**Hand strap winch for boat trailers**

**Who and why**
- Owners of small boats and trailers, who haul a load along the ground or up a slipway, alone and by hand.
- It only pulls. It never lifts, and never carries people.

**Volume and maker**
- 50,000 a year.
- We have a general metalware works: machining, moulding, casting, welding, presswork, heat treatment and finishing, in house or close by. The usual trade suppliers cover textiles, forgings, bearings, fasteners and electrical goods.

**Targets**
- Pull: 5.3 kN (540 kg) on the first working layer of strap, the trade's rating point.
- Hand force at that pull: 200 N at most.
- When the hand lets go, the load runs back 10 mm at most, on any layer.
- The strap can be drawn out freely by hand. One hand changes between holding and free running with 10 N at most, and either state stays by itself.
- Width including the handle: 265 mm at most.
- Height above the bracket, without the handle: 165 mm at most.
- Mass with strap and hook: 3.5 kg at most.

**What it fits**
- A flat steel bracket 160 mm long and 100 mm wide, on a post. It is drilled to suit the winch, for M10 bolts. The space beside and below it is open, so a handle may swing there.
- Standard replacement straps: polyester, 50 mm wide, 8 m long, up to 1 mm thick, with a sewn loop at the inner end. The owner changes the strap with the drum in place.
- A boat's bow eye of 12 mm bar. The hook must not fall off when the strap goes slack.

**Environment**
- Outdoors all year, splashed at every launch, with sand and salt. The owner rinses and greases it.

The designer's answer:

**What the pull asks of the winch**

I size for the brief's 5.3 kN (540 kg). Two turns stay on the hub to relieve the strap's anchor, so the first working layer pulls at a radius of 22.4 mm. The drum torque is 5.3 kN × 22.4 mm = 119 N m. Three cases follow: winding at that torque, holding it with no hand on the crank, and running free with no load.

**1. One gear pair, 4:1, and a 180 mm crank**

- A crank straight on the drum needs 5,300 × 22.4 / 180 = 660 N at the brief's pull.
- At 3:1 it is 220 N before friction, which already fails the 200 N.
- At 4:1 it is 165 N, or about 190 N with 15% for greased friction.
- A worm would hold the load by itself, but it needs a clutch to let the strap run free.

The pinion has 10 teeth and the gear 40, at module 3 and 76.5 mm centres. The tooth force is 119 N m / 61.2 mm = 1.9 kN. With a form factor of about 0.4, the gear's 4.76 mm face sees 1,940 / (4.76 × 3 × 0.4) = 340 MPa, so the gear is hardened C45.

**2. A pawl on the pinion, and no brake**

Nothing is lifted, so a friction brake would only hinder free pay-out. The pawl drops into the pinion's own teeth, which saves a ratchet wheel. One tooth is 9° of drum: 7 mm of strap on the full roll, or about 8 mm with 1 mm webbing. A pawl on the gear would catch at the same step, but would have to sit outside a 127 mm wheel. Here its lever stands at the strap end, in front of the drum.

The pawl's end is undercut, so the thrust passes just inside its pivot and draws it deeper. The force is 29.7 N m / 14 mm = 2.1 kN. The pawl turns on a tube clamped between the cheeks, close to the right one. There the tube's 9.5 mm seat bends at about 200 MPa, in S355.

**3. One spring for both states**

The spring pulls on a thin plate that hangs from a peg on the pawl. Past 38° of throw its line crosses the pivot, and it holds the pawl clear. The plate's window meets a collar at 60° and stops it. I estimate 142 N mm of spring moment on the seated pawl; over a 41 mm lever that is 3.5 N at the thumb.

**4. A drum that takes any standard strap**

- 8 m of 1 mm webbing makes a roll of about 104 mm. The flanges are 128 mm across.
- The hub is 19.05 × 3 mm tube. The strap bends it at about 140 MPa (75 N m / 529 mm³).
- The gear is riveted on, because welding would soften it. Four 6 mm rivets at 40 mm radius each carry 740 N, or 26 MPa.
- The right flange takes the torque to the hub through two 2.5 mm fillets, three quarters round: 12.5 kN / 159 mm² = 79 MPa.
- The strap's loop lies round a tube on an M6 bolt. Both slide in slots until the loop rests on the hub. They go in through 12.5 mm holes in the cheeks, so the drum stays in place.

**5. A one-piece frame, and a shaft that goes in aslant**

The frame is a U of 2.66 mm S355 with low end lips. Separate cheeks would put joints into the load path. The right axle hole sees at most 4.6 kN from strap and gear together: 4,600 / (10 × 2.66) = 170 MPa.

The pinion is welded to the shaft and is too wide for any hole in the cheek. So the shaft enters from inside, at 38°. A 22 mm hole seen at that slant is still 15.7 mm wide, enough for the 14.3 mm shaft. Pressed bushes then close the holes down to 14.5 mm.

A level pull leaves under the pawl's tube, about 55 mm above the bracket, and tries to lift the rear. Over 113 mm that is 2.6 kN, so two of the three M10 bolts are at the back.

**6. A crank that clears the bolts**

A straight arm would lie 55.2 mm from the middle and strike the axle bolt, which ends at 56 mm. The arm is therefore joggled out by 25 mm. It is 25.4 × 4.76 mm S355, bent at 67 MPa by 190 N. The grip's overhang also twists it with 190 N × 79 mm = 15 N m, or about 90 MPa of shear; together that is about 170 MPa. It sits with a saddle on two flats of the shaft, under an M12 lock nut.

**7. The hook**

It is forged in 42CrMo4 with a sprung latch that shuts behind bars up to 12.7 mm. Its oval back is about 21.6 × 12 mm, and 5.3 kN pulls about 20 mm off its centre. The curve raises the bending stress on the inner side about 1.7 times: 1.7 × 106,000 N mm / 550 mm³ + 5,300 N / 203 mm² = about 350 MPa. So the forging is quenched and tempered, to yield at 650 MPa or more.

**How the pieces are made**

- Frame: blanked, formed in one stroke, trimmed, then pierced through both cheeks in line, so that the axes stay true. Powder coated.
- Flanges: blanked, pressed and pierced; shallow forms.
- Gear and pawl: blanked and hardened. This wants coarse teeth and metal around the holes.
- Pinion: cold headed and hobbed, welded to the shaft, then case hardened and zinc plated with it.
- Shaft, bushes, grip spindle, pawl rivet: cold headed. Threads are rolled and the shaft's flats milled.
- Hub, sleeve, spacer, collar, anchor tube: sawn from stock tube. The anchor tube is then quenched and tempered, before it is zinc plated.
- Saddle, crank arm, latch plate, hook latch: progressive dies.
- Grip: moulded in PVC. Hook: drop forged, quenched and tempered. Springs: stainless wire.
- Bought: webbing, bolts, nuts, rivets, retaining ring, shim.

**Order of assembly**

1. Weld the flanges to the hub, coat the drum, and rivet on the gear.
2. Put the shaft and pinion in aslant, press in both bushes, and clip on the ring.
3. Lower the drum with its sleeve into mesh, and fit the axle bolt. The sleeve is 1.1 mm longer than the hub, so the drum stays free when the nut is tight.
4. Build up pawl, plate, spacer and collar; bolt them in and hook on the spring.
5. Rivet the latch into the hook, and sew the strap through its eye.
6. Thread the strap under the spacer, fit the anchor, and wind it in.
7. Fit spindle and grip to the arm, then saddle, arm and nut. Bearings, teeth and pawl pivot are greased as they go in.

**Check against the brief**

| Target | Verdict |
|---|---|
| 5.3 kN, first layer | The steel parts worked out above hold it: at most about 200 MPa in S355 (yield 355), 340 in the hardened gear (490 or more), 350 in the hook (650 or more); the others, the webbing and the stitching to be tested |
| Hand force 200 N | Not shown yet: about 190 N, and 199 N with 1 mm webbing, both with friction guessed at 15%. Friction to be measured before release; if it is higher, the crank must be longer |
| Run-back 10 mm | About 9 mm with 1 mm webbing, for one tooth and the crank's 3° at the undercut, if the pawl takes the first tooth; to be tested |
| Free running, 10 N | Two stable states. Unloaded: about 3.5 N estimated, to be tested. Missed with a load on the strap: the crank must first be wound on about 3° to free the undercut pawl, which takes the other hand. Question to the buyer, before release: may the one-hand change be kept to a slack strap? Freed under load, the boat would run away. Drawing the strap out freely: missed while the crank turns with the drum; it needs the coupling named below |
| Width 265 mm | Met: 239 mm |
| Height 165 mm | Met: 148 mm |
| Mass 3.5 kg | Met: about 2.9 kg |
| Bracket 160 × 100 mm, M10 | Met: base 140 × 88 mm, three slots |
| Replacement straps | Met for straps that bring their own hook, as ours is sewn in: room for 1 mm webbing, anchor reached through the cheeks |
| 12 mm bow eye | Met: latch shuts behind 12.7 mm |
| Outdoors | Zinc, powder and grease; the bushes are only blackened and greased, and nothing is sealed; to be tested |

**Weak spots, still open**

The model doesn't have the change for the fourth yet: its crank still spins with the drum in free running.

- On the full roll the rated torque pulls only 2.6 kN. The boat's last metre is wound there. 5.3 kN on that layer would be twice the torque I size for, so the label must give both pulls.
- The two dead turns must stay on. With the strap run right out, 5.3 kN bends the anchor tube with about 40 N m: 40 N m / 68 mm³ = 590 MPa, far past the yield of S355. So the tube is of 42CrMo4, quenched and tempered to yield at 900 MPa. Before release the strap's inner loop has to be tested at the same pull.
- On a full roll the strap rubs on the turning shaft, which adds hand force and wear. If a wear trial frays it, the shaft needs a loose sleeve there.
- Nothing slows the drum in free running, and the crank spins with it at four times its speed. Hands must stay clear. Before release the crank must be made to stand still in free running, within the brief's 10 N and 265 mm. That is missed: a coupling has to be worked out that parts the crank from the shaft for free running and takes it up again for winding, in the 26 mm of width that are left.
- The pawl's small nose will bed in a little, so the run-back has to be measured again after that.

design.py (build123d, millimetres) builds the pieces and their assembly, and ends with product, the parts list, where each made piece names the folder of its shop programs. Its other words: bodies: what moves as one, the first standing still; joins: how the copies of a body hold; joints: a tree, each at 0 in the pose drawn; holds_by: the pair that keeps a setting, or hand, or load; flexible: thin and springy; stops: copies that meet at the end of a range; couples: gears, screws, belts and cables; followers: pushed along until they touch; springs: their two ends; order: each copy with the way it comes from, and how far; show: about six seconds of the product at work; stands: false if it is held, hung or bolted down; mounted: what a wall, door or bench holds; set: formed after fitting; slings: cloth or cord fast to two bodies; in_place: wound, tied or threaded where it sits; carries: the load of its use; yearly: how many are made in a year; spec: the ratings, loads, sizes and flows of such a product; turn: leaves its place by turning. Part 1 of 2:

FILE: design.py
"""Hand strap winch, 540 kg: single speed, with an over-centre pawl and a forged hook."""
from functools import cache
from math import acos, atan2, cos, degrees, pi, radians, sin, sqrt, tan

from build123d import *

INCH = 25.4
UP = (Align.CENTER, Align.CENTER, Align.MIN)


def polar(r, angle):
    return Vector(r * cos(radians(angle)), r * sin(radians(angle)))


def bearing(v):
    return degrees(atan2(v.Y, v.X))


# Gears
MODULE, PRESSURE_ANGLE, CENTRES = 3, 20, 76.5
PINION_TEETH, GEAR_TEETH = 10, 40
PINION_SHIFT, GEAR_SHIFT, BACKLASH = 0.3, 0.2, 0.5
RATIO = GEAR_TEETH / PINION_TEETH
PINION_D, PINION_T, GEAR_D, GEAR_T = 36.8, 6.35, 127, 4.76
PINION_PHASE = 32.6

# The three cross axes, as (y, z)
AXLE = Vector(106, 84)
MESH_ANGLE = 38
SHAFT = AXLE - polar(CENTRES, MESH_ANGLE)
PIVOT = Vector(18.5, 60.5)

# Frame
WIDTH, LENGTH, FRAME_T, FRAME_R = 88, 140, 2.66, 7
LIP_H, LIP_W, LIP_DIP, LIP_DIP_X = 10, 66, 1.5, 39
OUTER, INNER = WIDTH / 2, WIDTH / 2 - FRAME_T
# The cheek as y, z, corner radius
CHEEK = [(FRAME_R - 1, LIP_H, 0), (10.5, 67, 10), (119, 104, 14), (LENGTH - FRAME_R + 1, LIP_H, 0)]
PAD_W, PAD_L, PAD_H, PAD_CORNER, PAD_SLOPE = 72, 60, 2.5, 6, 40
# Slots for three M10 bolts; the rear two take the lift, and a socket reaches them between the flanges with the strap drawn out.
# The crank swings below the base, so it sits on a post or an edge
MOUNT_D, MOUNT_X, MOUNT_Y, MOUNT_SLOT = 10.5, 12.5, 20, 16
AXLE_D, PAWL_BOLT_D, CROSS_BOLT_L, BOLT_PLAY = 10, 6, 100, 0.2
AXLE_HOLE, PIVOT_HOLE = AXLE_D + BOLT_PLAY, PAWL_BOLT_D + BOLT_PLAY
DIMPLE, DIMPLE_D, DIMPLE_H, EYELET_D, EYELET_PITCH = Vector(31, 15.5), 15.6, 2.3, 3, 5.8  # the spring hooks into it

# Drive shaft and its bushes
BUSH_D, BUSH_HOLE, BUSH_NOSE, BUSH_BORE = 24, 22, 20.4, 14.5
BUSH_HEAD, BUSH_COLLAR, BUSH_REACH, HEAD_EDGE = 5.2, 2.6, 5, 0.5
BUSH_SEAT, BUSH_SHANK = BUSH_HOLE + 0.08, BUSH_HOLE - 0.2  # the seat is knurled
BUSH_STEPS = [(BUSH_SEAT, FRAME_T), (BUSH_SHANK, FRAME_T + BUSH_COLLAR), (BUSH_NOSE, FRAME_T + BUSH_REACH)]
SHAFT_D, SHAFT_LEFT, SHOULDER, SHAFT_RIGHT = 9 / 16 * INCH, -51.5, 52.5, 73
THREAD_D, THREAD_PITCH, FLATS = 12, 1.75, 9.5
SHAFT_SWING = 38  # the slant at which the shaft goes into the frame
SHAFT_CHAMFER, SEAT_L, RELIEF_D, RELIEF_W = 1, 7, 9.7, 2  # saddle and arm sit on flats of the full diameter
SEAT_END = SHOULDER + SEAT_L
RING_X, RING_T, RING_OD, GROOVE_D, GROOVE_W = OUTER + BUSH_HEAD + 0.25, 0.89, 17, 13.46, 0.99  # ASME B18.27 ring for a 9/16 inch shaft
SHAFT_GROOVES = [(RING_X, GROOVE_W, GROOVE_D), (SEAT_END, RELIEF_W, RELIEF_D)]
PINION_X = INNER - BUSH_REACH - 0.4 - PINION_T
BOSS_D, BOSS_L, BOSS_R, PINION_BORE = 20, 3, 2, 14.4  # the boss and its weld bead are drawn as one

# Crank
CRANK_R, CRANK_ANGLE = 180, 54
ARM_W, ARM_T, ARM_END, ARM_CORNER = 25.4, 4.76, 13, 5
ARM_KINK, ARM_OFFSET, ARM_ANGLE, ARM_BEND_R = 19, 25, 45, 5
ARM_RISE = ARM_KINK + ARM_OFFSET / tan(radians(ARM_ANGLE))
ARM_HOLE, ARM_COLLAR_H = 10.1, 2
SADDLE_T, SADDLE_L, SADDLE_W, SADDLE_H, SADDLE_R, SADDLE_CORNER = 2.66, 30, 33, 9.5, 1.4, 2
KEY_PLAY = 0.2
ARM_X = SHOULDER + SADDLE_T
LOCK_NUTS = {10: (17, 6.5, 10), 12: (19, 8, 12)}  # DIN 985: across flats, hexagon, overall
GRIP_L, GRIP_D0, GRIP_D1, GRIP_END_R, GRIP_CROWN = 102, 17, 23, 2.8, 0.3
GROOVE_FIRST, GROOVE_PITCH, GRIP_GROOVES, GRIP_GROOVE_R, GRIP_GROOVE_DEPTH = 28.5, 24, 3, 2, 1.7
SPINDLE_D, SPINDLE_HEAD_D, SPINDLE_HEAD_L, SPINDLE_KEY, SOCKET_DEPTH = 12, 17, 10, 8, 5
STUD_D, STUD_PITCH, STUD_L, STUD_THREAD_L, STUD_CHAMFER = 10, 1.5, 16, 11, 1
GRIP_SEAT, GRIP_DRAFT, GRIP_PLAY = 83.5, 0.5, 0.4
GRIP_BORE, GRIP_POCKET, SPINDLE_L = SPINDLE_D + 0.3, SPINDLE_HEAD_D + 0.3, GRIP_SEAT + 2 * GRIP_PLAY
GRIP_X = ARM_X + ARM_OFFSET + ARM_T + GRIP_PLAY

# Drum
HUB_D, HUB_WALL, HUB_L = 3 / 4 * INCH, 3, 81.6
SLEEVE_D, SLEEVE_WALL = INCH / 2, 1.2
HUB_HOLE, GEAR_BORE, KEYHOLE_W, KEYHOLE_R = 19.3, 25, 11, 3  # the gear clears the weld behind its flange
DRUM_W, FLANGE_D, FLANGE_T = 50.4, 128, 2.28
DISH_FLAT, DISH_R, DISH_ANGLE = 39, 37, 46
RECESS_R, RECESS_DEPTH, RECESS_SLOPE, RECESS_FILLET = 48, 3.6, 6, 4
GEAR_X = DRUM_W / 2 + RECESS_DEPTH + FLANGE_T
RIVETS, RIVET_D, RIVET_R, RIVET_PHASE = 4, 6, 40, 156
WINDOW_D, WINDOW_R = 12, 40
STRAP_W, STRAP_T, STRAP_L = 50, 0.75, 8000
# The strap's inner loop lies round a tube on the anchor bolt. Both slide in slots until the loop rests on the hub, whatever its thickness to 2 mm
ANCHOR_D, ANCHOR_L, ANCHOR_ANGLE, ANCHOR_HOLE, ANCHOR_SLIDE = 6, 70, -75, 6.4, 1.3
ANCHOR_TUBE_D, ANCHOR_TUBE_WALL, ANCHOR_TUBE_L, ANCHOR_SLOT = 3 / 8 * INCH, 1.6, 57, 9.8
ANCHOR_R, ANCHOR_X = (HUB_D + ANCHOR_TUBE_D) / 2 + STRAP_T, GEAR_X - FLANGE_T - ANCHOR_TUBE_L
ANCHOR, ANCHOR_OUT = polar(ANCHOR_R, ANCHOR_ANGLE), polar(ANCHOR_R + ANCHOR_SLIDE, ANCHOR_ANGLE)
ACCESS_D = 12.5  # the anchor goes in through the cheeks, so the strap is changed with the drum in place

# Pawl, latch plate and spring; outlines as x, y, corner radius, the pawl's about the pivot, the plate's about its peg
PAWL_T, PAWL_X, PAWL_LIFT, PAWL_THROW = 4.76, 31.8, 14, 60
# The tooth's end is undercut: the pinion's thrust passes inside the pivot and draws it in, until its underside lies on the next tooth
PAWL = [(20.1, -11, 0.6), (23, -1, 5), (17, 19, 8), (0, 19, 6), (-6, 41, 4), (-15, 39.5, 4), (-18, 21, 10), (-25, -13, 6),
        (-21.5, -20.5, 2.5), (-10, -11.8, 6)]
PEG, PEG_D, PEG_SHOULDER_D, PEG_SHOULDER_L, PEG_HEAD_D, PEG_HEAD_T = polar(15, 49), 4, 5, 2, 8, 1.2
WASHER_D, WASHER_BORE, WASHER_T = 10, 5.1, 0.5  # DIN 988 shim; it keeps the latch plate off the pinion
SPACER_D, SPACER_WALL, SPACER_CHAMFER = 7 / 16 * INCH, 2.4, 0.3
PIVOT_D, PIVOT_PLAY, PAWL_FLOAT, COLLAR_D, COLLAR_WALL = 9.5, 0.2, 0.5, INCH / 2, 1.5
PAWL_HOLES = [(Vector(), PIVOT_D + PIVOT_PLAY), (PEG, PEG_D + 0.1)]
SPACER_STEP, COLLAR_X = PAWL_X - PAWL_FLOAT / 2, PAWL_X + PAWL_T + PAWL_FLOAT / 2
COLLAR_L = INNER - COLLAR_X
PLATE_T, PLATE_X = 1.21, PAWL_X + PAWL_T + WASHER_T + 0.15
PLATE = [(19, 15, 8), (6, 15, 8), (-8.5, 0, 5), (4, -18.5, 8), (19, -19, 8)]
PLATE_WINDOW, PLATE_ENDS, PLATE_SWING = 13.5, (-32, 17.2), 48.3
PLATE_LEAN = 1  # the bush holds the plate off the spring's line, so the spring keeps the two in touch
TAIL_ROOT, TAIL_L, TAIL_W, TAB_L, TAB_R, TAB_SLOT, TAB_BAR = 27.5, 47.5, 7.5, 6, 1, 2.5, 2.2
SPUR = [(43, TAIL_W / 2, 1), (50.5, 17, 10), (54.5, 31.5, 2), (49, 33, 2), (45.7, 21.3, 24), (31, 12, 12)]
# The spring's length is taken inside its hooks: from the tab's upper face to the dimple's underside
SPRING_D, SPRING_WIRE, SPRING_COILS, SPRING_FREE = 7.5, 1, 9, 20
SPRING_FOOT = DIMPLE + Vector(0, 0, DIMPLE_H)
PLATE_ANGLE = bearing(Vector(DIMPLE.Y, DIMPLE_H) - PIVOT - PEG) - PLATE_LEAN
EYE = PIVOT + PEG + polar(TAIL_L - PLATE_T, PLATE_ANGLE)
SPRING_HEAD = Vector(PLATE_X + PLATE_T - TAB_L + TAB_BAR / 2, EYE.X, EYE.Y)
SPRING_L = (SPRING_HEAD - SPRING_FOOT).length

# Hook, about the centre of its eye; rows: inner edge, outer edge, thickness
HOOK_AT = Vector(-1, -47.5, 7.1)
EYE_R, EYE_BAR, FORGE_DRAFT = 11, 7, 7
HOOK_ROWS = [((3, -10), (-6, -9), 5.5), ((4, -17), (-11, -14.5), 8), ((3, -25.5), (-17, -22), 10), ((-2.5, -33.5), (-23.5, -31), 11),
             ((-7.5, -42.5), (-29, -44), 12), ((-5.5, -51.5), (-24, -61), 12), ((2, -55), (-3, -70.5), 12), ((9, -53.5), (15.5, -64.5), 11),
             ((13.5, -48), (23, -52), 9.5), ((15.5, -42), (24.5, -43), 8), ((18, -37.5), (24.5, -37.5), 6), ((21, -35), (23, -35), 2)]
LUG, LUG_D, LUG_T, LUG_PIN = Vector(8, -18), 9, 4.6, 3
# The latch is short enough to shut behind a bar of 12.7 mm that lies in the bowl
LATCH_T, LATCH_H, LATCH_R, LATCH_BACK, LATCH_L, LATCH_SHUT, LATCH_OPEN = 0.76, 12.7, 0.8, 7, 23, 4, 46
LATCH = [(LATCH_BACK, -2.5, 0), (4.2, -2.5, 0.5), (4.2, 4.2, 4), (-4.2, 4.2, 4), (-4.2, -3, 3), (1.5, -11, 10), (3, -LATCH_L, 1), (LATCH_BACK, -LATCH_L, 0)]
FORK_Y, FORK_R = -LATCH_L - 1.6, 2.6
COIL_WIRE, COIL_R, COIL_PITCH, COIL_Z, COIL_BEND_R = 0.7, 2.5, 0.72, 2.7, 1.4
COIL_ARM, ARM_HEADING, COIL_LEG, LEG_HEADING = 9, -106.5, 12, -69
COIL_SWEEP = 3 * 360 + 180 + ARM_HEADING - LEG_HEADING
COIL_TOP = COIL_Z + COIL_PITCH * COIL_SWEEP / 360
ARM_ROOT, LEG_ROOT = polar(COIL_R, ARM_HEADING - 90), polar(COIL_R, LEG_HEADING + 90)
BRIDGE, LEG_TIP = ARM_ROOT + polar(COIL_ARM, ARM_HEADING), LEG_ROOT + polar(COIL_LEG, LEG_HEADING)

# Strap
ROLL_R = sqrt(STRAP_L * STRAP_T / pi + (HUB_D / 2) ** 2)
STRAP_SLOPE, SEWN_L, WRAP = 25.5, 70, 60
BOX_W, BOX_L, BOX_TOP, BAR_ROWS, CROSS_INSET = 41, 60, 0.5, 4, 4.5
STITCH, STITCH_ROW, STITCH_W, STITCH_H = 3.4, 3.3, 0.6, 0.3
# The loop, gathered through the eye: y, z, heading, width, thickness, depth of the pleats
LOOP = [(-24.5, 14, 188, 50, 0.8, 0.3), (-29.5, 14.6, 175, 48, 1, 1), (-35.5, 14.5, 198, 35, 1.6, 1.4), (-40.5, 12, 225, 19, 2.6, 1.2), (-43, 7, 270, 11, 3, 0.8),
        (-41, 2.4, 330, 15, 2, 0.3), (-35.5, 1.7, 370, 28, 1.4, 0.5), (-29, 5.5, 410, 40, 1, 0.6), (-24.3, 11.3, 408, 48, 0.8, 0.2)]


def outline(corners):
    """A face from (x, y, radius) corners."""
    with BuildSketch() as sketch:
        Polygon(*[c[:2] for c in corners], align=None)
        for x, y, radius in corners:
            if radius:
                fillet(sketch.vertices().sort_by_distance((x, y, 0))[0], radius)
    return sketch.sketch


@cache
def teeth(count, tip_d, shift, backlash=0):
    """An involute wheel with round roots and a tooth on +x."""
    pitch_r, alpha = MODULE * count / 2, radians(PRESSURE_ANGLE)
    base_r, tip_r, root_r = pitch_r * cos(alpha), tip_d / 2, pitch_r - MODULE * (1.25 - shift)
    thick, foot_r = MODULE * (pi / 2 + 2 * shift * tan(alpha)) - backlash, max(base_r, root_r + 0.4 * MODULE)
    flank = []
    for k in range(5):
        r = foot_r + (tip_r - foot_r) * k / 4
        roll = acos(min(base_r / r, 1))
        flank.append((r, degrees(thick / (2 * pitch_r) + tan(alpha) - alpha - tan(roll) + roll)))
    step = 360 / count
    with BuildSketch() as wheel:
        with BuildLine():
            for a in [k * step for k in range(count)]:
                rise = Spline([polar(r, a - half) for r, half in flank])
                fall = Spline([polar(r, a + half) for r, half in flank])
                Line(rise @ 1, fall @ 1)
                ThreePointArc(fall @ 0, polar(root_r, a + step / 2), polar(foot_r, a + step - flank[0][1]))
        make_face()
    return wheel.sketch


def keyhole():
    """The hole that fits the shaft's flats."""
    with BuildSketch() as hole:
        Circle((SHAFT_D + KEY_PLAY) / 2)
        Rectangle(2 * SHAFT_D, FLATS + KEY_PLAY, mode=Mode.INTERSECT)
    return hole.sketch


def tube(d, wall, length):
    with BuildPart() as part:
        Cylinder(d / 2, length, align=UP)
        Hole(d / 2 - wall)
    return part.part


def frame_form(inset, height=110):
    """The pressed shape of the frame: its outside (inset 0) or its inside (inset FRAME_T)."""
    with BuildPart() as form:
        with Locations((0, LENGTH / 2, inset)):
            Box(WIDTH - 2 * inset, LENGTH - 2 * inset, height - inset, align=UP)
        fillet(form.edges().filter_by_position(Axis.Z, 0, height - 1), FRAME_R - inset)
        spread = 2 * inset * tan(radians(PAD_SLOPE / 2))
        with BuildSketch(Plane((0, LENGTH / 2, inset))):
            RectangleRounded(PAD_W + spread, PAD_L + spread, PAD_CORNER + spread / 2)
        extrude(amount=PAD_H, taper=90 - PAD_SLOPE, mode=Mode.SUBTRACT)
        with Locations(DIMPLE + Vector(0, 0, inset)):
            Cone((DIMPLE_D + spread) / 2, (DIMPLE_D + spread) / 2 - DIMPLE_H / tan(radians(PAD_SLOPE)), DIMPLE_H, align=UP, mode=Mode.SUBTRACT)
    return form.part


CHEEK_HOLES = [(AXLE, AXLE_HOLE), (SHAFT, BUSH_HOLE), (PIVOT, PIVOT_HOLE), (AXLE + (ANCHOR + ANCHOR_OUT) / 2, ACCESS_D)]
EYELETS = [DIMPLE + Vector(side * EYELET_PITCH / 2, 0) for side in (-1, 1)]
MOUNTS = [(0, MOUNT_Y), (-MOUNT_X, LENGTH - MOUNT_Y), (MOUNT_X, LENGTH - MOUNT_Y)]


def make_frame():
    with BuildPart() as frame:
        add(frame_form(0))
        add(frame_form(FRAME_T), mode=Mode.SUBTRACT)
        with BuildSketch(Plane.YZ):
            add(outline(CHEEK))
            Rectangle(LENGTH, LIP_H, align=(Align.MIN, Align.MIN))
            for centre, d in CHEEK_HOLES:
                with Locations(centre):
                    Circle(d / 2, mode=Mode.SUBTRACT)
        extrude(amount=WIDTH, both=True, mode=Mode.INTERSECT)
        with BuildSketch(Plane.XZ):
            Polygon((LIP_W / 2, LIP_H), (LIP_DIP_X, LIP_H - LIP_DIP), (INNER - 0.5, LIP_H), align=None)
            mirror(about=Plane.YZ)
        extrude(amount=-LENGTH, mode=Mode.SUBTRACT)
        with BuildSketch():
            with Locations(MOUNTS):
                SlotOverall(MOUNT_SLOT, MOUNT_D, rotation=90)
            with Locations(EYELETS):
                Circle(EYELET_D / 2)
        extrude(amount=FRAME_T + DIMPLE_H, mode=Mode.SUBTRACT)
    return frame.part


def make_bush():
    """z = 0 is the cheek's outer face. Nose and shank pass the hole freely; the seat is pressed in, and can be driven out again."""
    with BuildPart() as bush:
        Cylinder(BUSH_D / 2, BUSH_HEAD, align=UP)
        chamfer(bush.edges().sort_by(Axis.Z)[-1], HEAD_EDGE)
        for d, length in BUSH_STEPS:
            with Locations((0, 0, -length)):
                Cylinder(d / 2, length, align=UP)
        Hole(BUSH_BORE / 2)
    return bush.part


def make_shaft():
    with BuildPart() as shaft:
        with Locations((0, 0, SHAFT_LEFT)):
            Cylinder(SHAFT_D / 2, SEAT_END - SHAFT_LEFT, align=UP)
            Cylinder(THREAD_D / 2, SHAFT_RIGHT - SHAFT_LEFT, align=UP)
        ends = shaft.edges().filter_by(GeomType.CIRCLE).sort_by(Axis.Z)
        chamfer([ends[0], ends[-1]], SHAFT_CHAMFER)
        for start, width, d in SHAFT_GROOVES:
            with BuildSketch(Plane.XY.offset(start)):
                Circle(SHAFT_D)
                Circle(d / 2, mode=Mode.SUBTRACT)
            extrude(amount=width, mode=Mode.SUBTRACT)
        with BuildSketch(Plane.XY.offset(SHOULDER)):
            Circle(SHAFT_D)
            Rectangle(2 * SHAFT_D, FLATS, mode=Mode.SUBTRACT)
        extrude(amount=SHAFT_RIGHT - SHOULDER, mode=Mode.SUBTRACT)
    return shaft.part


def make_pinion():
    with BuildPart() as pinion:
        with Locations((0, 0, -BOSS_L)):
            Cylinder(BOSS_D / 2, BOSS_L, align=UP)
        fillet(pinion.edges().sort_by(Axis.Z)[0], BOSS_R)
        with BuildSketch():
            add(teeth(PINION_TEETH, PINION_D, PINION_SHIFT))
        extrude(amount=PINION_T)
        Hole(PINION_BORE / 2)
    return pinion.part


def make_saddle():
    with BuildPart() as saddle:
        Box(SADDLE_L, SADDLE_W, SADDLE_H, align=UP)
        fillet(saddle.edges().filter_by(Axis.X).group_by(Axis.Z)[0], SADDLE_R + SADDLE_T)
        with BuildSketch(Plane.YZ):
            with Locations((0, SADDLE_T + SADDLE_H / 2)):
                RectangleRounded(SADDLE_W - 2 * SADDLE_T, SADDLE_H, SADDLE_R)
        extrude(amount=SADDLE_L, both=True, mode=Mode.SUBTRACT)
        fillet(saddle.edges().filter_by(Axis.Y).group_by(Axis.Z)[-1], SADDLE_CORNER)
        with BuildSketch():
            add(keyhole())
        extrude(amount=SADDLE_T, mode=Mode.SUBTRACT)
    return saddle.part


def make_arm():
    """Along x from the shaft; z = 0 lies on the saddle."""
    path = [(-ARM_END, 0), (ARM_KINK, 0), (ARM_RISE, ARM_OFFSET), (CRANK_R + ARM_END, ARM_OFFSET)]
    with BuildPart() as arm:
        with BuildLine(Plane.XZ.shift_origin((0, 0, ARM_T / 2))) as spine:
            FilletPolyline(path, radius=ARM_BEND_R + ARM_T / 2)
        with BuildSketch(Plane.YZ.shift_origin((0, 0, ARM_T / 2)).offset(-ARM_END)):
            Rectangle(ARM_W, ARM_T)
        sweep(path=spine.line)
        corners = arm.edges().filter_by(Axis.Z).group_by(Axis.X)
        fillet(corners[0] + corners[-1], ARM_CORNER)
        with BuildSketch():
            add(keyhole())
        extrude(amount=ARM_T, mode=Mode.SUBTRACT)
        with Locations((CRANK_R, 0, ARM_OFFSET - ARM_COLLAR_H)):  # the drawn collar lengthens the spindle's seat
            Cylinder((ARM_HOLE + ARM_T) / 2, ARM_COLLAR_H, align=UP)
            Hole(ARM_HOLE / 2)
    return arm.part


def make_spindle():
    """z = 0 is the shoulder that the nut draws against the arm. The grip runs on the plain shank and on the head."""
    with BuildPart() as spindle:
        Cylinder(SPINDLE_D / 2, SPINDLE_L, align=UP)
        with Locations((0, 0, SPINDLE_L)):
            Cylinder(SPINDLE_HEAD_D / 2, SPINDLE_HEAD_L, align=UP)
        with Locations((0, 0, -STUD_L)):
            Cylinder(STUD_D / 2, STUD_L, align=UP)
        chamfer(spindle.edges().sort_by(Axis.Z)[0], STUD_CHAMFER)
        chamfer(spindle.edges().sort_by(Axis.Z)[-1], HEAD_EDGE)
        with BuildSketch(Plane.XY.offset(SPINDLE_L + SPINDLE_HEAD_L)):
            RegularPolygon(SPINDLE_KEY / 2, 6, major_radius=False)
        extrude(amount=-SOCKET_DEPTH, mode=Mode.SUBTRACT)
    return spindle.part

def grip_body():
    taper = (GRIP_D1 - GRIP_D0) / 2 / GRIP_L
    with BuildPart() as body:
        with BuildSketch(Plane.XZ) as section:
            Polygon((0, 0), (GRIP_BORE / 2, 0), (GRIP_D0 / 2, GRIP_CROWN), (GRIP_D1 / 2, GRIP_L), (0, GRIP_L), align=None)
            fillet(section.vertices().sort_by(Axis.X)[-1], GRIP_END_R)
            places = [GROOVE_FIRST + k * GROOVE_PITCH for k in range(GRIP_GROOVES)]
            with Locations([(GRIP_D0 / 2 + taper * z + GRIP_GROOVE_R - GRIP_GROOVE_DEPTH, z) for z in places]):
                Circle(GRIP_GROOVE_R, mode=Mode.SUBTRACT)
            fillet(section.vertices().filter_by_position(Axis.Y, 1, GRIP_SEAT), 1)
        revolve(axis=Axis.Z)
    return body.part

def grip_bore(end):
    """The room for the spindle and its head, with draft."""
    draft = tan(radians(GRIP_DRAFT))
    with BuildPart() as bore:
        Cone(GRIP_BORE / 2, GRIP_BORE / 2 + draft * GRIP_SEAT, GRIP_SEAT, align=UP)
        with Locations((0, 0, GRIP_SEAT)):
            Cone(GRIP_POCKET / 2, GRIP_POCKET / 2 + draft * (end - GRIP_SEAT), end - GRIP_SEAT, align=UP)
    return bore.part


def make_grip():
    with BuildPart() as grip:
        add(grip_body())
        add(grip_bore(GRIP_L), mode=Mode.SUBTRACT)
    return grip.part


def make_hub():
    return tube(HUB_D, HUB_WALL, HUB_L)


def make_sleeve():
    return tube(SLEEVE_D, SLEEVE_WALL, 2 * INNER)


def dish_section(side):
    """One face of the dished flange, from the axis outward: the strap's side (0) or the back (1)."""
    t = side * FLANGE_T
    with BuildLine() as line:
        Line((0, t), (DISH_FLAT, t))
        CenterArc((DISH_FLAT, DISH_R), DISH_R - t, -90, DISH_ANGLE)
    return line.line


def recess_section(side):
    """One face of the recessed flange, likewise."""
    t = side * FLANGE_T
    shift = t * tan(atan2(RECESS_DEPTH, RECESS_SLOPE) / 2)
    with BuildLine() as line:
        FilletPolyline((0, RECESS_DEPTH + t), (RECESS_R + shift, RECESS_DEPTH + t), (RECESS_R + RECESS_SLOPE + shift, t), (FLANGE_D / 2, t),
                       radius=RECESS_FILLET + FLANGE_T / 2)
    return line.line


def flange(section, holes, slot):
    with BuildPart() as disc:
        with BuildSketch(Plane.XZ):
            with BuildLine():
                front, back = (Wire(section(side).edges()) for side in (0, 1))
                add([front, back])
                Line(front @ 0, back @ 0)
                Line(front @ 1, back @ 1)
            make_face()
            Rectangle(FLANGE_D, FLANGE_D, mode=Mode.INTERSECT)
        revolve(axis=Axis.Z)
        for centre, d in holes:
            with Locations(centre):
                Hole(d / 2)
        start, end, width = slot
        with BuildSketch():
            SlotCenterPoint((start + end) / 2, end, width)
        extrude(amount=RECESS_DEPTH + FLANGE_T, mode=Mode.SUBTRACT)
    return disc.part


RIVET_SPOTS = [polar(RIVET_R, RIVET_PHASE + k * 360 / RIVETS) for k in range(RIVETS)]
WINDOW_SPOTS = [polar(WINDOW_R, RIVET_PHASE + (k + 0.5) * 360 / RIVETS) for k in range(RIVETS)]
WEB_HOLES = [*[(p, RIVET_D + 0.2) for p in RIVET_SPOTS], *[(p, WINDOW_D) for p in WINDOW_SPOTS]]
DISH_HOLES = [(Vector(), HUB_HOLE)]
RECESS_HOLES = DISH_HOLES + WEB_HOLES
DISH_SLOT, RECESS_SLOT = (Vector(), Vector(ANCHOR_OUT.length, 0), ANCHOR_SLOT), (ANCHOR, ANCHOR_OUT, ANCHOR_HOLE)
GEAR_PHASE = MESH_ANGLE + 180 + 180 / GEAR_TEETH - (PINION_PHASE - MESH_ANGLE) / RATIO


def make_left_flange():
    """The anchor tube is pushed through its slot, into the strap's loop."""
    return flange(dish_section, DISH_HOLES, DISH_SLOT)


def make_right_flange():
    return flange(recess_section, RECESS_HOLES, RECESS_SLOT)


def make_gear():
    """Its rivets centre and drive it; the keyhole takes the anchor bolt's head."""
    with BuildPart() as gear:
        with BuildSketch():
            add(teeth(GEAR_TEETH, GEAR_D, GEAR_SHIFT, BACKLASH), rotation=GEAR_PHASE)
        extrude(amount=GEAR_T)
        with BuildSketch() as bore:
            Circle(GEAR_BORE / 2)
            SlotCenterPoint(ANCHOR_OUT / 2, ANCHOR_OUT, KEYHOLE_W)
            fillet(bore.vertices().sort_by_distance(ANCHOR / 2)[:2], KEYHOLE_R)
        extrude(amount=GEAR_T, mode=Mode.SUBTRACT)
        for centre, d in WEB_HOLES:
            with Locations(centre):
                Hole(d / 2)
    return gear.part


def make_anchor_tube():
    return tube(ANCHOR_TUBE_D, ANCHOR_TUBE_WALL, ANCHOR_TUBE_L)


def make_pawl():
    """Thumb lever, lower horn, and one tooth that holds the pinion; thrown over centre, it frees the drum. It has no reverse lock."""
    with BuildPart() as pawl:
        with BuildSketch():
            add(outline(PAWL))
        extrude(amount=PAWL_T)
        for centre, d in PAWL_HOLES:
            with Locations(centre):
                Hole(d / 2)
    return pawl.part


def make_spacer():
    """One tube from cheek to cheek; the pawl turns on its stepped end."""
    with BuildPart() as spacer:
        Cylinder(SPACER_D / 2, INNER + SPACER_STEP, align=UP)
        Cylinder(PIVOT_D / 2, 2 * INNER, align=UP)
        chamfer(spacer.edges().sort_by(Axis.Z)[-1], SPACER_CHAMFER)
        Hole(SPACER_D / 2 - SPACER_WALL)
    return spacer.part


def make_collar():
    return tube(COLLAR_D, COLLAR_WALL, COLLAR_L)


def make_pawl_rivet(upset=True):
    """z = 0 is the pawl's face. The shoulder leaves the latch plate free when the tail is upset."""
    tail_d, tail_h = 1.5 * PEG_D, PEG_D / 2
    with BuildPart() as peg:
        Cylinder(PEG_SHOULDER_D / 2, PEG_SHOULDER_L, align=UP)
        with Locations((0, 0, PEG_SHOULDER_L)):
            Cylinder(PEG_HEAD_D / 2, PEG_HEAD_T, align=UP)
        with BuildSketch():
            Circle(PEG_D / 2)
        extrude(amount=-PAWL_T - (0 if upset else tail_h * (tail_d / PEG_D) ** 2))
        if upset:
            with Locations((0, 0, -PAWL_T - tail_h)):
                Cylinder(tail_d / 2, tail_h, align=UP)
    return peg.part


def plate_outline(length):
    """The latch plate in the flat, from its peg along +x."""
    half = TAIL_W / 2
    with BuildSketch() as plate:
        add(outline([(TAIL_ROOT, -half, 6), (length, -half, 0), (length, half, 0), *SPUR, *PLATE]))
        swing = Edge.make_three_point_arc(*(polar(PEG.length, a) for a in (PLATE_ENDS[0], 0, PLATE_ENDS[1])))
        SlotArc(swing, PLATE_WINDOW, mode=Mode.SUBTRACT)
        Circle(PEG_SHOULDER_D / 2 + 0.1, mode=Mode.SUBTRACT)
    return plate.sketch


def make_latch_plate():
    """Its window lets the spring's pull pass over the pawl's pivot. Its spur rides on the bush, and the window's end, on the collar, stops the thrown pawl."""
    knee = TAIL_L - TAB_R - PLATE_T
    with BuildPart() as plate:
        with BuildSketch():
            add(plate_outline(knee))
        extrude(amount=PLATE_T)
        revolve(plate.faces().sort_by_distance((knee, 0, PLATE_T / 2))[0], Axis((knee, 0, -TAB_R), (0, 1, 0)), 90)
        extrude(plate.faces().filter_by(Axis.Z).sort_by(Axis.Z)[0], TAB_L - TAB_R - PLATE_T)
        with Locations((TAIL_L, 0, PLATE_T - TAB_L + TAB_BAR)):
            Box(2 * TAB_L, TAB_SLOT, TAB_L, align=UP, mode=Mode.SUBTRACT)
    return plate.part


def make_spring():
    return tube(SPRING_D, SPRING_WIRE, SPRING_L)


def forged_section(inner, outer, thick):
    """A full oval between two points of the parting plane, with draft on both dies."""
    a, b, lean = Vector(inner), Vector(outer), tan(radians(FORGE_DRAFT))
    across, halves = (b - a).normalized(), []
    for side in (1, -1):
        up = Vector(0, 0, side * thick / 2)
        shoulder, pull = (b - a) * 0.22, (across * lean + up.normalized()) * thick * 0.4
        poles = [a, a + pull, a + up + shoulder * 0.3, a + up * 1.15 + (b - a) / 2, b + up - shoulder * 0.3, b + pull - across * lean * thick * 0.8, b]
        halves.append(Edge.make_bezier(*poles))
    return Wire(halves)


@cache
def make_hook(drilled=True):
    with BuildPart() as hook:
        add(Solid.make_loft([forged_section(*row) for row in HOOK_ROWS]))
        revolve(Face(forged_section((EYE_R - EYE_BAR / 2, 0), (EYE_R + EYE_BAR / 2, 0), EYE_BAR)), Axis.Z)
        with BuildSketch():
            SlotCenterPoint(LUG + Vector(-3, 2), LUG, LUG_D)
        extrude(amount=LUG_T / 2, both=True, taper=FORGE_DRAFT)
        if drilled:
            with Locations(LUG):
                Hole(LUG_PIN / 2 + 0.05)
    return hook.part


def make_hook_latch():
    """A channel about its rivet; the back faces +x, and its forked end seats on the hook's tip."""
    with BuildPart() as latch:
        with BuildSketch():
            add(outline(LATCH))
        extrude(amount=LATCH_H / 2, both=True)
        fillet(latch.edges().filter_by(Axis.Y).group_by(Axis.X)[-1], LATCH_R + LATCH_T)
        with BuildSketch(Plane.XZ):
            with Locations((LATCH_BACK - LATCH_T - LATCH_H, 0)):
                RectangleRounded(2 * LATCH_H, LATCH_H - 2 * LATCH_T, LATCH_R)
        extrude(amount=3 * LATCH_H, both=True, mode=Mode.SUBTRACT)
        Hole(LUG_PIN / 2 + 0.1)
        with Locations(Plane.YZ.shift_origin((0, FORK_Y, 0))):
            Hole(FORK_R)
    return latch.part


def make_latch_spring():
    """Double torsion spring: a coil on each side of the lug, the bridge on the hook, the legs on the latch."""
    inner, outer = Vector(0, 0, COIL_Z), Vector(0, 0, COIL_TOP)
    with BuildPart() as spring:
        with Locations(inner / 2 + outer / 2):
            Cylinder(COIL_R + COIL_WIRE / 2 + 0.02, COIL_TOP - COIL_Z + COIL_WIRE + 0.04)
            Hole(COIL_R - COIL_WIRE / 2 - 0.02)
        with BuildSketch(Plane(LEG_ROOT + outer, z_dir=LEG_TIP - LEG_ROOT)):
            Circle(COIL_WIRE / 2)
        extrude(amount=COIL_LEG)
        mirror(about=Plane.XY)
        with BuildLine():
            FilletPolyline(ARM_ROOT + inner, BRIDGE + inner, BRIDGE - inner, ARM_ROOT - inner, radius=COIL_BEND_R)
        with BuildSketch(Plane(ARM_ROOT + inner, z_dir=BRIDGE - ARM_ROOT)):
            Circle(COIL_WIRE / 2)
        sweep()
    return spring.part


def make_strap_roll():
    """The wound turns, with the inner loop on the anchor tube."""
    with BuildPart() as roll:
        Cylinder(ROLL_R, STRAP_W)  # all turns as one
        Hole(HUB_D / 2)
        with Locations(ANCHOR):
            Hole(ANCHOR_TUBE_D / 2 + 0.05)
    return roll.part


def pleat(y, z, heading, width, thick, depth):
    """A cut across the gathered webbing."""
    plane = Plane((0, y, z), x_dir=(1, 0, 0), z_dir=(0, cos(radians(heading)), sin(radians(heading))))
    waves = [(width * (k / 8 - 0.5), depth * h) for k, h in enumerate((-0.8, 0.4, 0, 0.9, -1, 0.9, 0, 0.4, -0.8))]
    with BuildLine(plane) as cut:
        top, bottom = (Spline([(u, v + side * thick / 2) for u, v in waves]) for side in (1, -1))
        Line(top @ 0, bottom @ 0)
        Line(top @ 1, bottom @ 1)
    return cut.wire()


OVER_SHAFT = SHAFT_D / 2 + 0.1
CREST = SHAFT + polar(OVER_SHAFT, 90 + STRAP_SLOPE)
LEAD_ANGLE = MESH_ANGLE + degrees(acos((ROLL_R + STRAP_T + OVER_SHAFT) / (AXLE - SHAFT).length))


def box_stitch():
    """Rows of stitches across each end of the lap, and two along each side and diagonal."""
    half, seams = BOX_W / 2, []
    for k in range(BAR_ROWS):
        seams += [(Vector(-half, y), Vector(half, y)) for y in (-BOX_TOP - k * STITCH_ROW, k * STITCH_ROW - BOX_L)]
    bar = (BAR_ROWS - 0.5) * STITCH_ROW
    top, end, cross = -BOX_TOP - bar, bar - BOX_L, half - CROSS_INSET
    for side in (1, -1):
        for row in (0, STITCH_ROW):
            seams.append((Vector(side * (half - row), top), Vector(side * (half - row), end)))
            seams.append((Vector(side * (cross - row), top), Vector(side * (STITCH_ROW - cross - row), end)))
    with BuildSketch() as stitches:
        for a, b in seams:
            count = round((b - a).length / STITCH)
            with Locations([a + (b - a) * (k + 0.5) / count for k in range(count)]):
                Rectangle(0.8 * STITCH, STITCH_W, rotation=bearing(b - a))
    return stitches.sketch


def make_strap_end():
    """The free end: off the roll, over the shaft, down the stitched lap, and round the hook's eye."""
    foot, lift = CREST - polar(SEWN_L, STRAP_SLOPE), polar(2 * STRAP_T, 90 + STRAP_SLOPE)
    lap = Plane((0, CREST.X, CREST.Y), x_dir=(1, 0, 0), z_dir=(0, lift.X, lift.Y)).offset(lift.length)
    with BuildPart() as strap:
        with BuildSketch(Plane.YZ):
            with BuildLine():
                wraps = [CenterArc(AXLE, ROLL_R + STRAP_T - t, LEAD_ANGLE - 180, WRAP) for t in (0, STRAP_T)]
                under, over = (Line(wrap @ 0, SHAFT + polar(OVER_SHAFT + t, LEAD_ANGLE)) for wrap, t in zip(wraps, (0, STRAP_T)))
                Line(wraps[0] @ 1, wraps[1] @ 1)
                RadiusArc(under @ 1, CREST, -OVER_SHAFT)
                TangentArc(CREST + lift, over @ 1, tangent=polar(1, STRAP_SLOPE))
                Polyline(CREST, foot, foot + lift, CREST + lift)
            make_face()
        extrude(amount=STRAP_W / 2, both=True)
        with BuildSketch(lap):
            add(box_stitch())
        extrude(amount=STITCH_H)
        first, last = (foot + polar(k * STRAP_T, 90 + STRAP_SLOPE) for k in (1.6, 0.4))
        rows = [(first.X, first.Y, 180 + STRAP_SLOPE, STRAP_W, 0.8 * STRAP_T, 0), *LOOP, (last.X, last.Y, STRAP_SLOPE, STRAP_W, 0.8 * STRAP_T, 0)]
        add(Solid.make_loft([pleat(*row) for row in rows]))
        with Locations(HOOK_AT):
            Torus(EYE_R, EYE_BAR / 2 + 0.1, mode=Mode.SUBTRACT)
    return strap.part


def hexagon(across_flats, height, bottom=0):
    """A hexagon with chamfered corners, for bolt heads and nuts."""
    with BuildPart() as part:
        with BuildSketch(Plane.XY.offset(bottom)):
            RegularPolygon(across_flats / 2, 6, major_radius=False)
        extrude(amount=height)
        with BuildPart(mode=Mode.INTERSECT) as turned:
            with Locations((0, 0, bottom)):
                Cylinder(0.58 * across_flats, height, align=UP)
            chamfer(turned.edges().filter_by(GeomType.CIRCLE), 0.075 * across_flats)
    return part.part


def bolt(d, length, across_flats, head):
    with BuildPart() as part:
        with Locations((0, 0, -length)):
            Cylinder(d / 2, length, align=UP)
        chamfer(part.edges().sort_by(Axis.Z)[0], 0.6)
        add(hexagon(across_flats, head))
    return part.part


def nut(d, across_flats, height, overall=0):
    """Plain, or with a nylon insert up to overall."""
    with BuildPart() as part:
        if overall:
            Cylinder(0.47 * across_flats, overall, align=UP)
            fillet(part.edges().sort_by(Axis.Z)[-1], d / 8)
        add(hexagon(across_flats, height))
        Hole(d / 2)
    return part.part


def cap_screw(d, length):
    with BuildPart() as part:
        Cylinder(0.8 * d, d, align=UP)
        with Locations((0, 0, -length)):
            Cylinder(d / 2, length, align=UP)
        with BuildSketch(Plane.XY.offset(d)):
            RegularPolygon(0.4 * d, 6, major_radius=False)
        extrude(amount=-d / 2, mode=Mode.SUBTRACT)
    return part.part


def rivet(d, grip):
    with BuildPart() as part:
        with BuildSketch(Plane.XZ):
            with BuildLine():
                Polyline((0.875 * d, 0), (d / 2, 0), (d / 2, -grip), (0.875 * d, -grip))
                TangentArc((0, 0.6 * d), (0.875 * d, 0), tangent=(1, 0))
                TangentArc((0, -grip - 0.6 * d), (0.875 * d, -grip), tangent=(1, 0))
                Line((0, 0.6 * d), (0, -grip - 0.6 * d))
            make_face()
        revolve(axis=Axis.Z)
    return part.part


def flat_rivet(d, grip):  # the rolled tail is drawn like the head
    with BuildPart() as part:
        with Locations((0, 0, grip / 2)):
            Cylinder(0.9 * d, d / 4, align=UP)
        fillet(part.edges().sort_by(Axis.Z)[-1], d / 6)
        mirror(about=Plane.XY)
        Cylinder(d / 2, grip)
    return part.part


def circlip():
    with BuildPart() as part:
        with BuildSketch():
            Circle(RING_OD / 2)
            with Locations((RING_OD / 2, 0)):
                RectangleRounded(4, 8, 1.5)
                Rectangle(6, 1.5, mode=Mode.SUBTRACT)
            Circle(GROOVE_D / 2, mode=Mode.SUBTRACT)
        extrude(amount=RING_T)
    return part.part


def on(centre, x, angle=0, leftward=False):
    """A place on a cross axis at (y, z): the piece's z runs along +x, or along -x if leftward."""
    return Pos(x, centre.X, centre.Y) * Plane.YZ.location * Rot(0, 0, angle) * Rot(180 * leftward, 0, 0)


GRIP_AT = SHAFT + polar(CRANK_R, CRANK_ANGLE)
RIVET_GRIP = FLANGE_T + GEAR_T

if __name__ == "__main__":
    bush, gear_rivet = make_bush(), rivet(RIVET_D, RIVET_GRIP)
    lug = Pos(HOOK_AT + LUG)
    assembly = Compound(children=[
        make_frame(),  # Frame-1
        on(SHAFT, -OUTER, leftward=True) * bush,  # Bush-1
        on(SHAFT, OUTER) * bush,  # Bush-2
        on(SHAFT, 0, CRANK_ANGLE) * make_shaft(),  # Shaft-1
        on(SHAFT, PINION_X, PINION_PHASE) * make_pinion(),  # Pinion-1
        on(SHAFT, RING_X + (GROOVE_W - RING_T) / 2) * circlip(),  # Circlip-1
        on(SHAFT, SHOULDER, CRANK_ANGLE) * make_saddle(),  # Saddle-1
        on(SHAFT, ARM_X, CRANK_ANGLE) * make_arm(),  # Crank arm-1
        on(SHAFT, ARM_X + ARM_T, 45) * nut(THREAD_D, *LOCK_NUTS[THREAD_D]),  # Crank nut-1
        on(GRIP_AT, GRIP_X) * make_grip(),  # Grip-1
        on(GRIP_AT, GRIP_X - GRIP_PLAY) * make_spindle(),  # Grip screw-1
        on(GRIP_AT, ARM_X + ARM_OFFSET - ARM_COLLAR_H, 25, True) * nut(STUD_D, 16, 8.4),  # Grip nut-1
        on(AXLE, -HUB_L / 2) * make_hub(),  # Hub-1
        on(AXLE, -DRUM_W / 2, ANCHOR_ANGLE, True) * make_left_flange(),  # Left flange-1
        on(AXLE, DRUM_W / 2) * make_right_flange(),  # Right flange-1
        on(AXLE, GEAR_X) * make_gear(),  # Drum gear-1
        *[on(AXLE + spot, GEAR_X + GEAR_T) * gear_rivet for spot in RIVET_SPOTS],  # Gear rivet
        on(AXLE + ANCHOR, ANCHOR_X) * make_anchor_tube(),  # Anchor tube-1
        on(AXLE + ANCHOR, GEAR_X) * cap_screw(ANCHOR_D, ANCHOR_L),  # Anchor bolt-1
        on(AXLE + ANCHOR, ANCHOR_X, ANCHOR_ANGLE + 30, True) * nut(ANCHOR_D, 10, 5.2, 7),  # Anchor nut-1
        on(AXLE, -INNER) * make_sleeve(),  # Sleeve-1
        on(AXLE, -OUTER, 15, True) * bolt(AXLE_D, CROSS_BOLT_L, 16, 6.4),  # Axle bolt-1
        on(AXLE, OUTER, 15) * nut(AXLE_D, *LOCK_NUTS[AXLE_D]),  # Axle nut-1
        on(PIVOT, -INNER) * make_spacer(),  # Spacer-1
        on(PIVOT, COLLAR_X) * make_collar(),  # Pawl collar-1
        on(PIVOT, PAWL_X) * make_pawl(),  # Pawl-1
        on(PIVOT + PEG, PLATE_X, PLATE_ANGLE) * make_latch_plate(),  # Latch plate-1
        on(PIVOT + PEG, PAWL_X + PAWL_T) * tube(WASHER_D, (WASHER_D - WASHER_BORE) / 2, WASHER_T),  # Pawl washer-1
        on(PIVOT + PEG, PAWL_X + PAWL_T) * make_pawl_rivet(),  # Pawl rivet-1
        Plane(SPRING_HEAD, x_dir=(SPRING_FOOT - SPRING_HEAD).cross(Vector(0, 1, 0)), z_dir=SPRING_FOOT - SPRING_HEAD).location * make_spring(),  # Pawl spring-1
        on(PIVOT, -OUTER, 45, True) * bolt(PAWL_BOLT_D, CROSS_BOLT_L, 10, 4),  # Pawl bolt-1
        on(PIVOT, OUTER, 15) * nut(PAWL_BOLT_D, 10, 5.2, 7),  # Pawl nut-1
        on(AXLE, 0) * make_strap_roll(),  # Strap roll-1
        make_strap_end(),  # Strap end-1
        Pos(HOOK_AT) * make_hook(),  # Hook-1
        lug * Rot(0, 0, LATCH_SHUT) * make_hook_latch(),  # Hook latch-1
        lug * make_latch_spring(),  # Latch spring-1
        lug * flat_rivet(LUG_PIN, LATCH_H + 0.1),  # Latch rivet-1
    ])


def made(folder, material, finish, **more):
    return {"folder": folder, "material": material, "finish": finish, **more}


def lock_nut(d, pitch):
    return {"bought": f"DIN 985 M{d} nylon-insert nut", "material": "steel", "finish": ZINC,
            "threads": [{"male": False, "d": d, "pitch": pitch, "from": [0, 0, 0], "to": [0, 0, LOCK_NUTS[d][-1]]}]}


def point(x, centre):
    return [x, centre.X, centre.Y]


X, LEFT, ABOVE = [1, 0, 0], [-1, 0, 0], [0, 0, 1]
BLACK, ZINC, BLUE = "black paint", "zinc steel", "#2a8fe0 fabric"
# Roll and end are one length of webbing, with a box-stitched loop at each end
WEBBING = {"bought": "polyester webbing tape 50 mm x 8 m", "material": "fabric", "finish": BLUE}
RATED_PULL, DEAD_TURNS = 5300, 2  # N, on the first layer over the turns that stay on the hub
RATED_TORQUE = round(RATED_PULL * (ANCHOR_R + ANCHOR_TUBE_D / 2 + (DEAD_TURNS + 1.5) * STRAP_T) / 1000)  # N m, as the strap passes over the anchor
UNLOAD = 3  # degrees that the crank is wound on before the pawl will lift
GEAR_RIVETS = [f"Gear rivet-{k + 1}" for k in range(RIVETS)]

product = {
    "name": "Hand strap winch, 540 kg",
    "yearly": 50000,
    "pieces": {
        "Frame": made("frame", "structural steel S355", BLACK),
        "Bush": made("bush", "cold-heading steel C10C", "blackened steel"),
        "Shaft": made("shaft", "case-hardening steel 16MnCr5", ZINC,
                      threads=[{"male": True, "d": THREAD_D, "pitch": THREAD_PITCH, "from": [0, 0, SHAFT_RIGHT], "to": [0, 0, SEAT_END + RELIEF_W]}]),
        "Pinion": made("pinion", "case-hardening steel 16MnCr5", ZINC),
        "Saddle": made("saddle", "steel DC01", ZINC),
        "Crank arm": made("crank_arm", "structural steel S355", BLACK),
        "Grip screw": made("grip_screw", "cold-heading steel C10C", ZINC,
                           threads=[{"male": True, "d": STUD_D, "pitch": STUD_PITCH, "from": [0, 0, -STUD_L], "to": [0, 0, STUD_THREAD_L - STUD_L]}]),
        "Grip": made("grip", "PVC", "#303033 plastic"),
        "Hub": made("hub", "structural steel S355", BLACK),
        "Left flange": made("left_flange", "mild steel S235", BLACK),
        "Right flange": made("right_flange", "structural steel S355", BLACK),
        "Drum gear": made("drum_gear", "steel C45", BLACK),
        "Anchor tube": made("anchor_tube", "alloy steel 42CrMo4", ZINC),
        "Sleeve": made("sleeve", "structural steel S355", ZINC),
        "Spacer": made("spacer", "structural steel S355", ZINC),
        "Pawl collar": made("pawl_collar", "mild steel S235", ZINC),
        "Pawl": made("pawl", "steel C45", ZINC),
        "Latch plate": made("latch_plate", "steel DC01", ZINC),
        "Pawl rivet": made("pawl_rivet", "cold-heading steel C10C", ZINC, set=True),
        "Pawl spring": made("pawl_spring", "stainless spring steel 301", "stainless steel"),
        "Hook": made("hook", "alloy steel 42CrMo4", ZINC),
        "Hook latch": made("hook_latch", "steel DC01", ZINC),
        "Latch spring": made("latch_spring", "stainless spring steel 301", "stainless steel", flexible=True),
        "Strap roll": {**WEBBING, "grams": 290},
        "Strap end": {**WEBBING, "grams": 10},
        "Circlip": {"bought": "external circlip 9/16 inch, ASME B18.27", "material": "spring steel", "finish": ZINC, "flexible": True},
        "Crank nut": lock_nut(THREAD_D, THREAD_PITCH),
        "Grip nut": {"bought": "ISO4032 M10", "finish": ZINC},
        "Gear rivet": {"bought": f"RIVET {RIVET_D}x{RIVET_GRIP:.2f}", "finish": BLACK},
        "Anchor bolt": {"bought": "ISO4762 M6x70", "finish": ZINC},
        "Anchor nut": {"bought": "ISO7040 M6", "finish": ZINC},
        "Axle bolt": {"bought": "ISO4017 M10x100", "finish": ZINC},
        "Axle nut": lock_nut(AXLE_D, 1.5),
        "Pawl washer": {"bought": "DIN 988 shim washer 5 x 10 x 0.5", "material": "steel", "finish": ZINC},
        "Pawl bolt": {"bought": "DIN 931 M6x100 hexagon bolt 8.8, plain shank", "material": "steel", "finish": ZINC,
                      "threads": [{"male": True, "d": PAWL_BOLT_D, "pitch": 1, "from": [0, 0, -CROSS_BOLT_L], "to": [0, 0, 18 - CROSS_BOLT_L]}]},
        "Pawl nut": {"bought": "ISO7040 M6", "finish": ZINC},
        "Latch rivet": {"bought": "DIN 7338 B semi-tubular rivet 3 x 15", "set": True, "material": "steel", "finish": ZINC},
    },
    "bodies": {
        "frame": ["Frame-1"],
        "crank": ["Shaft-1", "Pinion-1", "Circlip-1", "Saddle-1", "Crank arm-1", "Crank nut-1", "Grip screw-1", "Grip nut-1"],
        "grip": ["Grip-1"],
        "drum": ["Hub-1", "Left flange-1", "Right flange-1", "Drum gear-1", *GEAR_RIVETS,
                 "Anchor tube-1", "Anchor bolt-1", "Anchor nut-1", "Strap roll-1"],
        "pawl": ["Pawl-1", "Pawl washer-1", "Pawl rivet-1"],
        "plate": ["Latch plate-1"],
        "hook": ["Strap end-1", "Hook-1", "Latch rivet-1", "Latch spring-1"],
        "latch": ["Hook latch-1"],
    },
    "joins": [
        ["Bush-1", "Frame-1", "press"], ["Bush-2", "Frame-1", "press"], ["Pawl rivet-1", "Pawl-1", "stake"],
        ["Pinion-1", "Shaft-1", "weld"],  # 2 mm MAG fillet all round the boss; the two are then case hardened and plated as one
        # 2.5 mm MAG fillets, three quarters round, clear of the anchor: one outside the left flange, and one on each side of the right.
        # A jig spaces, squares and clocks the flanges
        ["Left flange-1", "Hub-1", "weld"], ["Right flange-1", "Hub-1", "weld"],
        ["Circlip-1", "Shaft-1", "snap"],
        ["Strap roll-1", "Anchor tube-1", "linked"], ["Strap roll-1", "Hub-1", "linked"],
        ["Strap end-1", "Hook-1", "linked"],
    ],
    "joints": [
        {"name": "crank", "type": "hinge", "on": "frame", "moves": "crank", "at": point(0, SHAFT), "axis": LEFT, "holds_by": ["Pawl-1", "Pinion-1"]},
        {"name": "grip", "type": "hinge", "on": "crank", "moves": "grip", "at": point(GRIP_X, GRIP_AT), "axis": X},
        {"name": "drum", "type": "hinge", "on": "frame", "moves": "drum", "at": point(0, AXLE), "axis": X},
        # The tooth is seated at 0; past dead centre at 38 degrees the spring holds the pawl clear
        {"name": "pawl", "type": "hinge", "on": "frame", "moves": "pawl", "at": point(PAWL_X, PIVOT), "axis": X, "range": [0, PAWL_THROW]},
        {"name": "plate", "type": "hinge", "on": "pawl", "moves": "plate", "at": point(PLATE_X, PIVOT + PEG), "axis": X, "range": [-PLATE_SWING, 0]},
        # The hook hangs free on the strap and has no guide; it runs out to the dead turns, and in until its loop is on the shaft
        {"name": "haul", "type": "slide", "on": "frame", "moves": "hook", "at": point(0, CREST), "axis": point(0, polar(1, STRAP_SLOPE)), "range": [-7500, 75]},
        {"name": "latch", "type": "hinge", "on": "hook", "moves": "latch", "at": HOOK_AT + LUG, "axis": [0, 0, -1], "range": [0, LATCH_OPEN]},
    ],
    "couples": [{"follows": "drum", "drive": "crank", "ratio": 1 / RATIO, "between": ["Drum gear-1", "Pinion-1"]},
                # The strap is wound in, it doesn't slip; its travel for a turn shrinks with the roll
                {"follows": "haul", "drive": "drum", "friction": True, "between": ["Strap end-1", "Strap roll-1"]}],
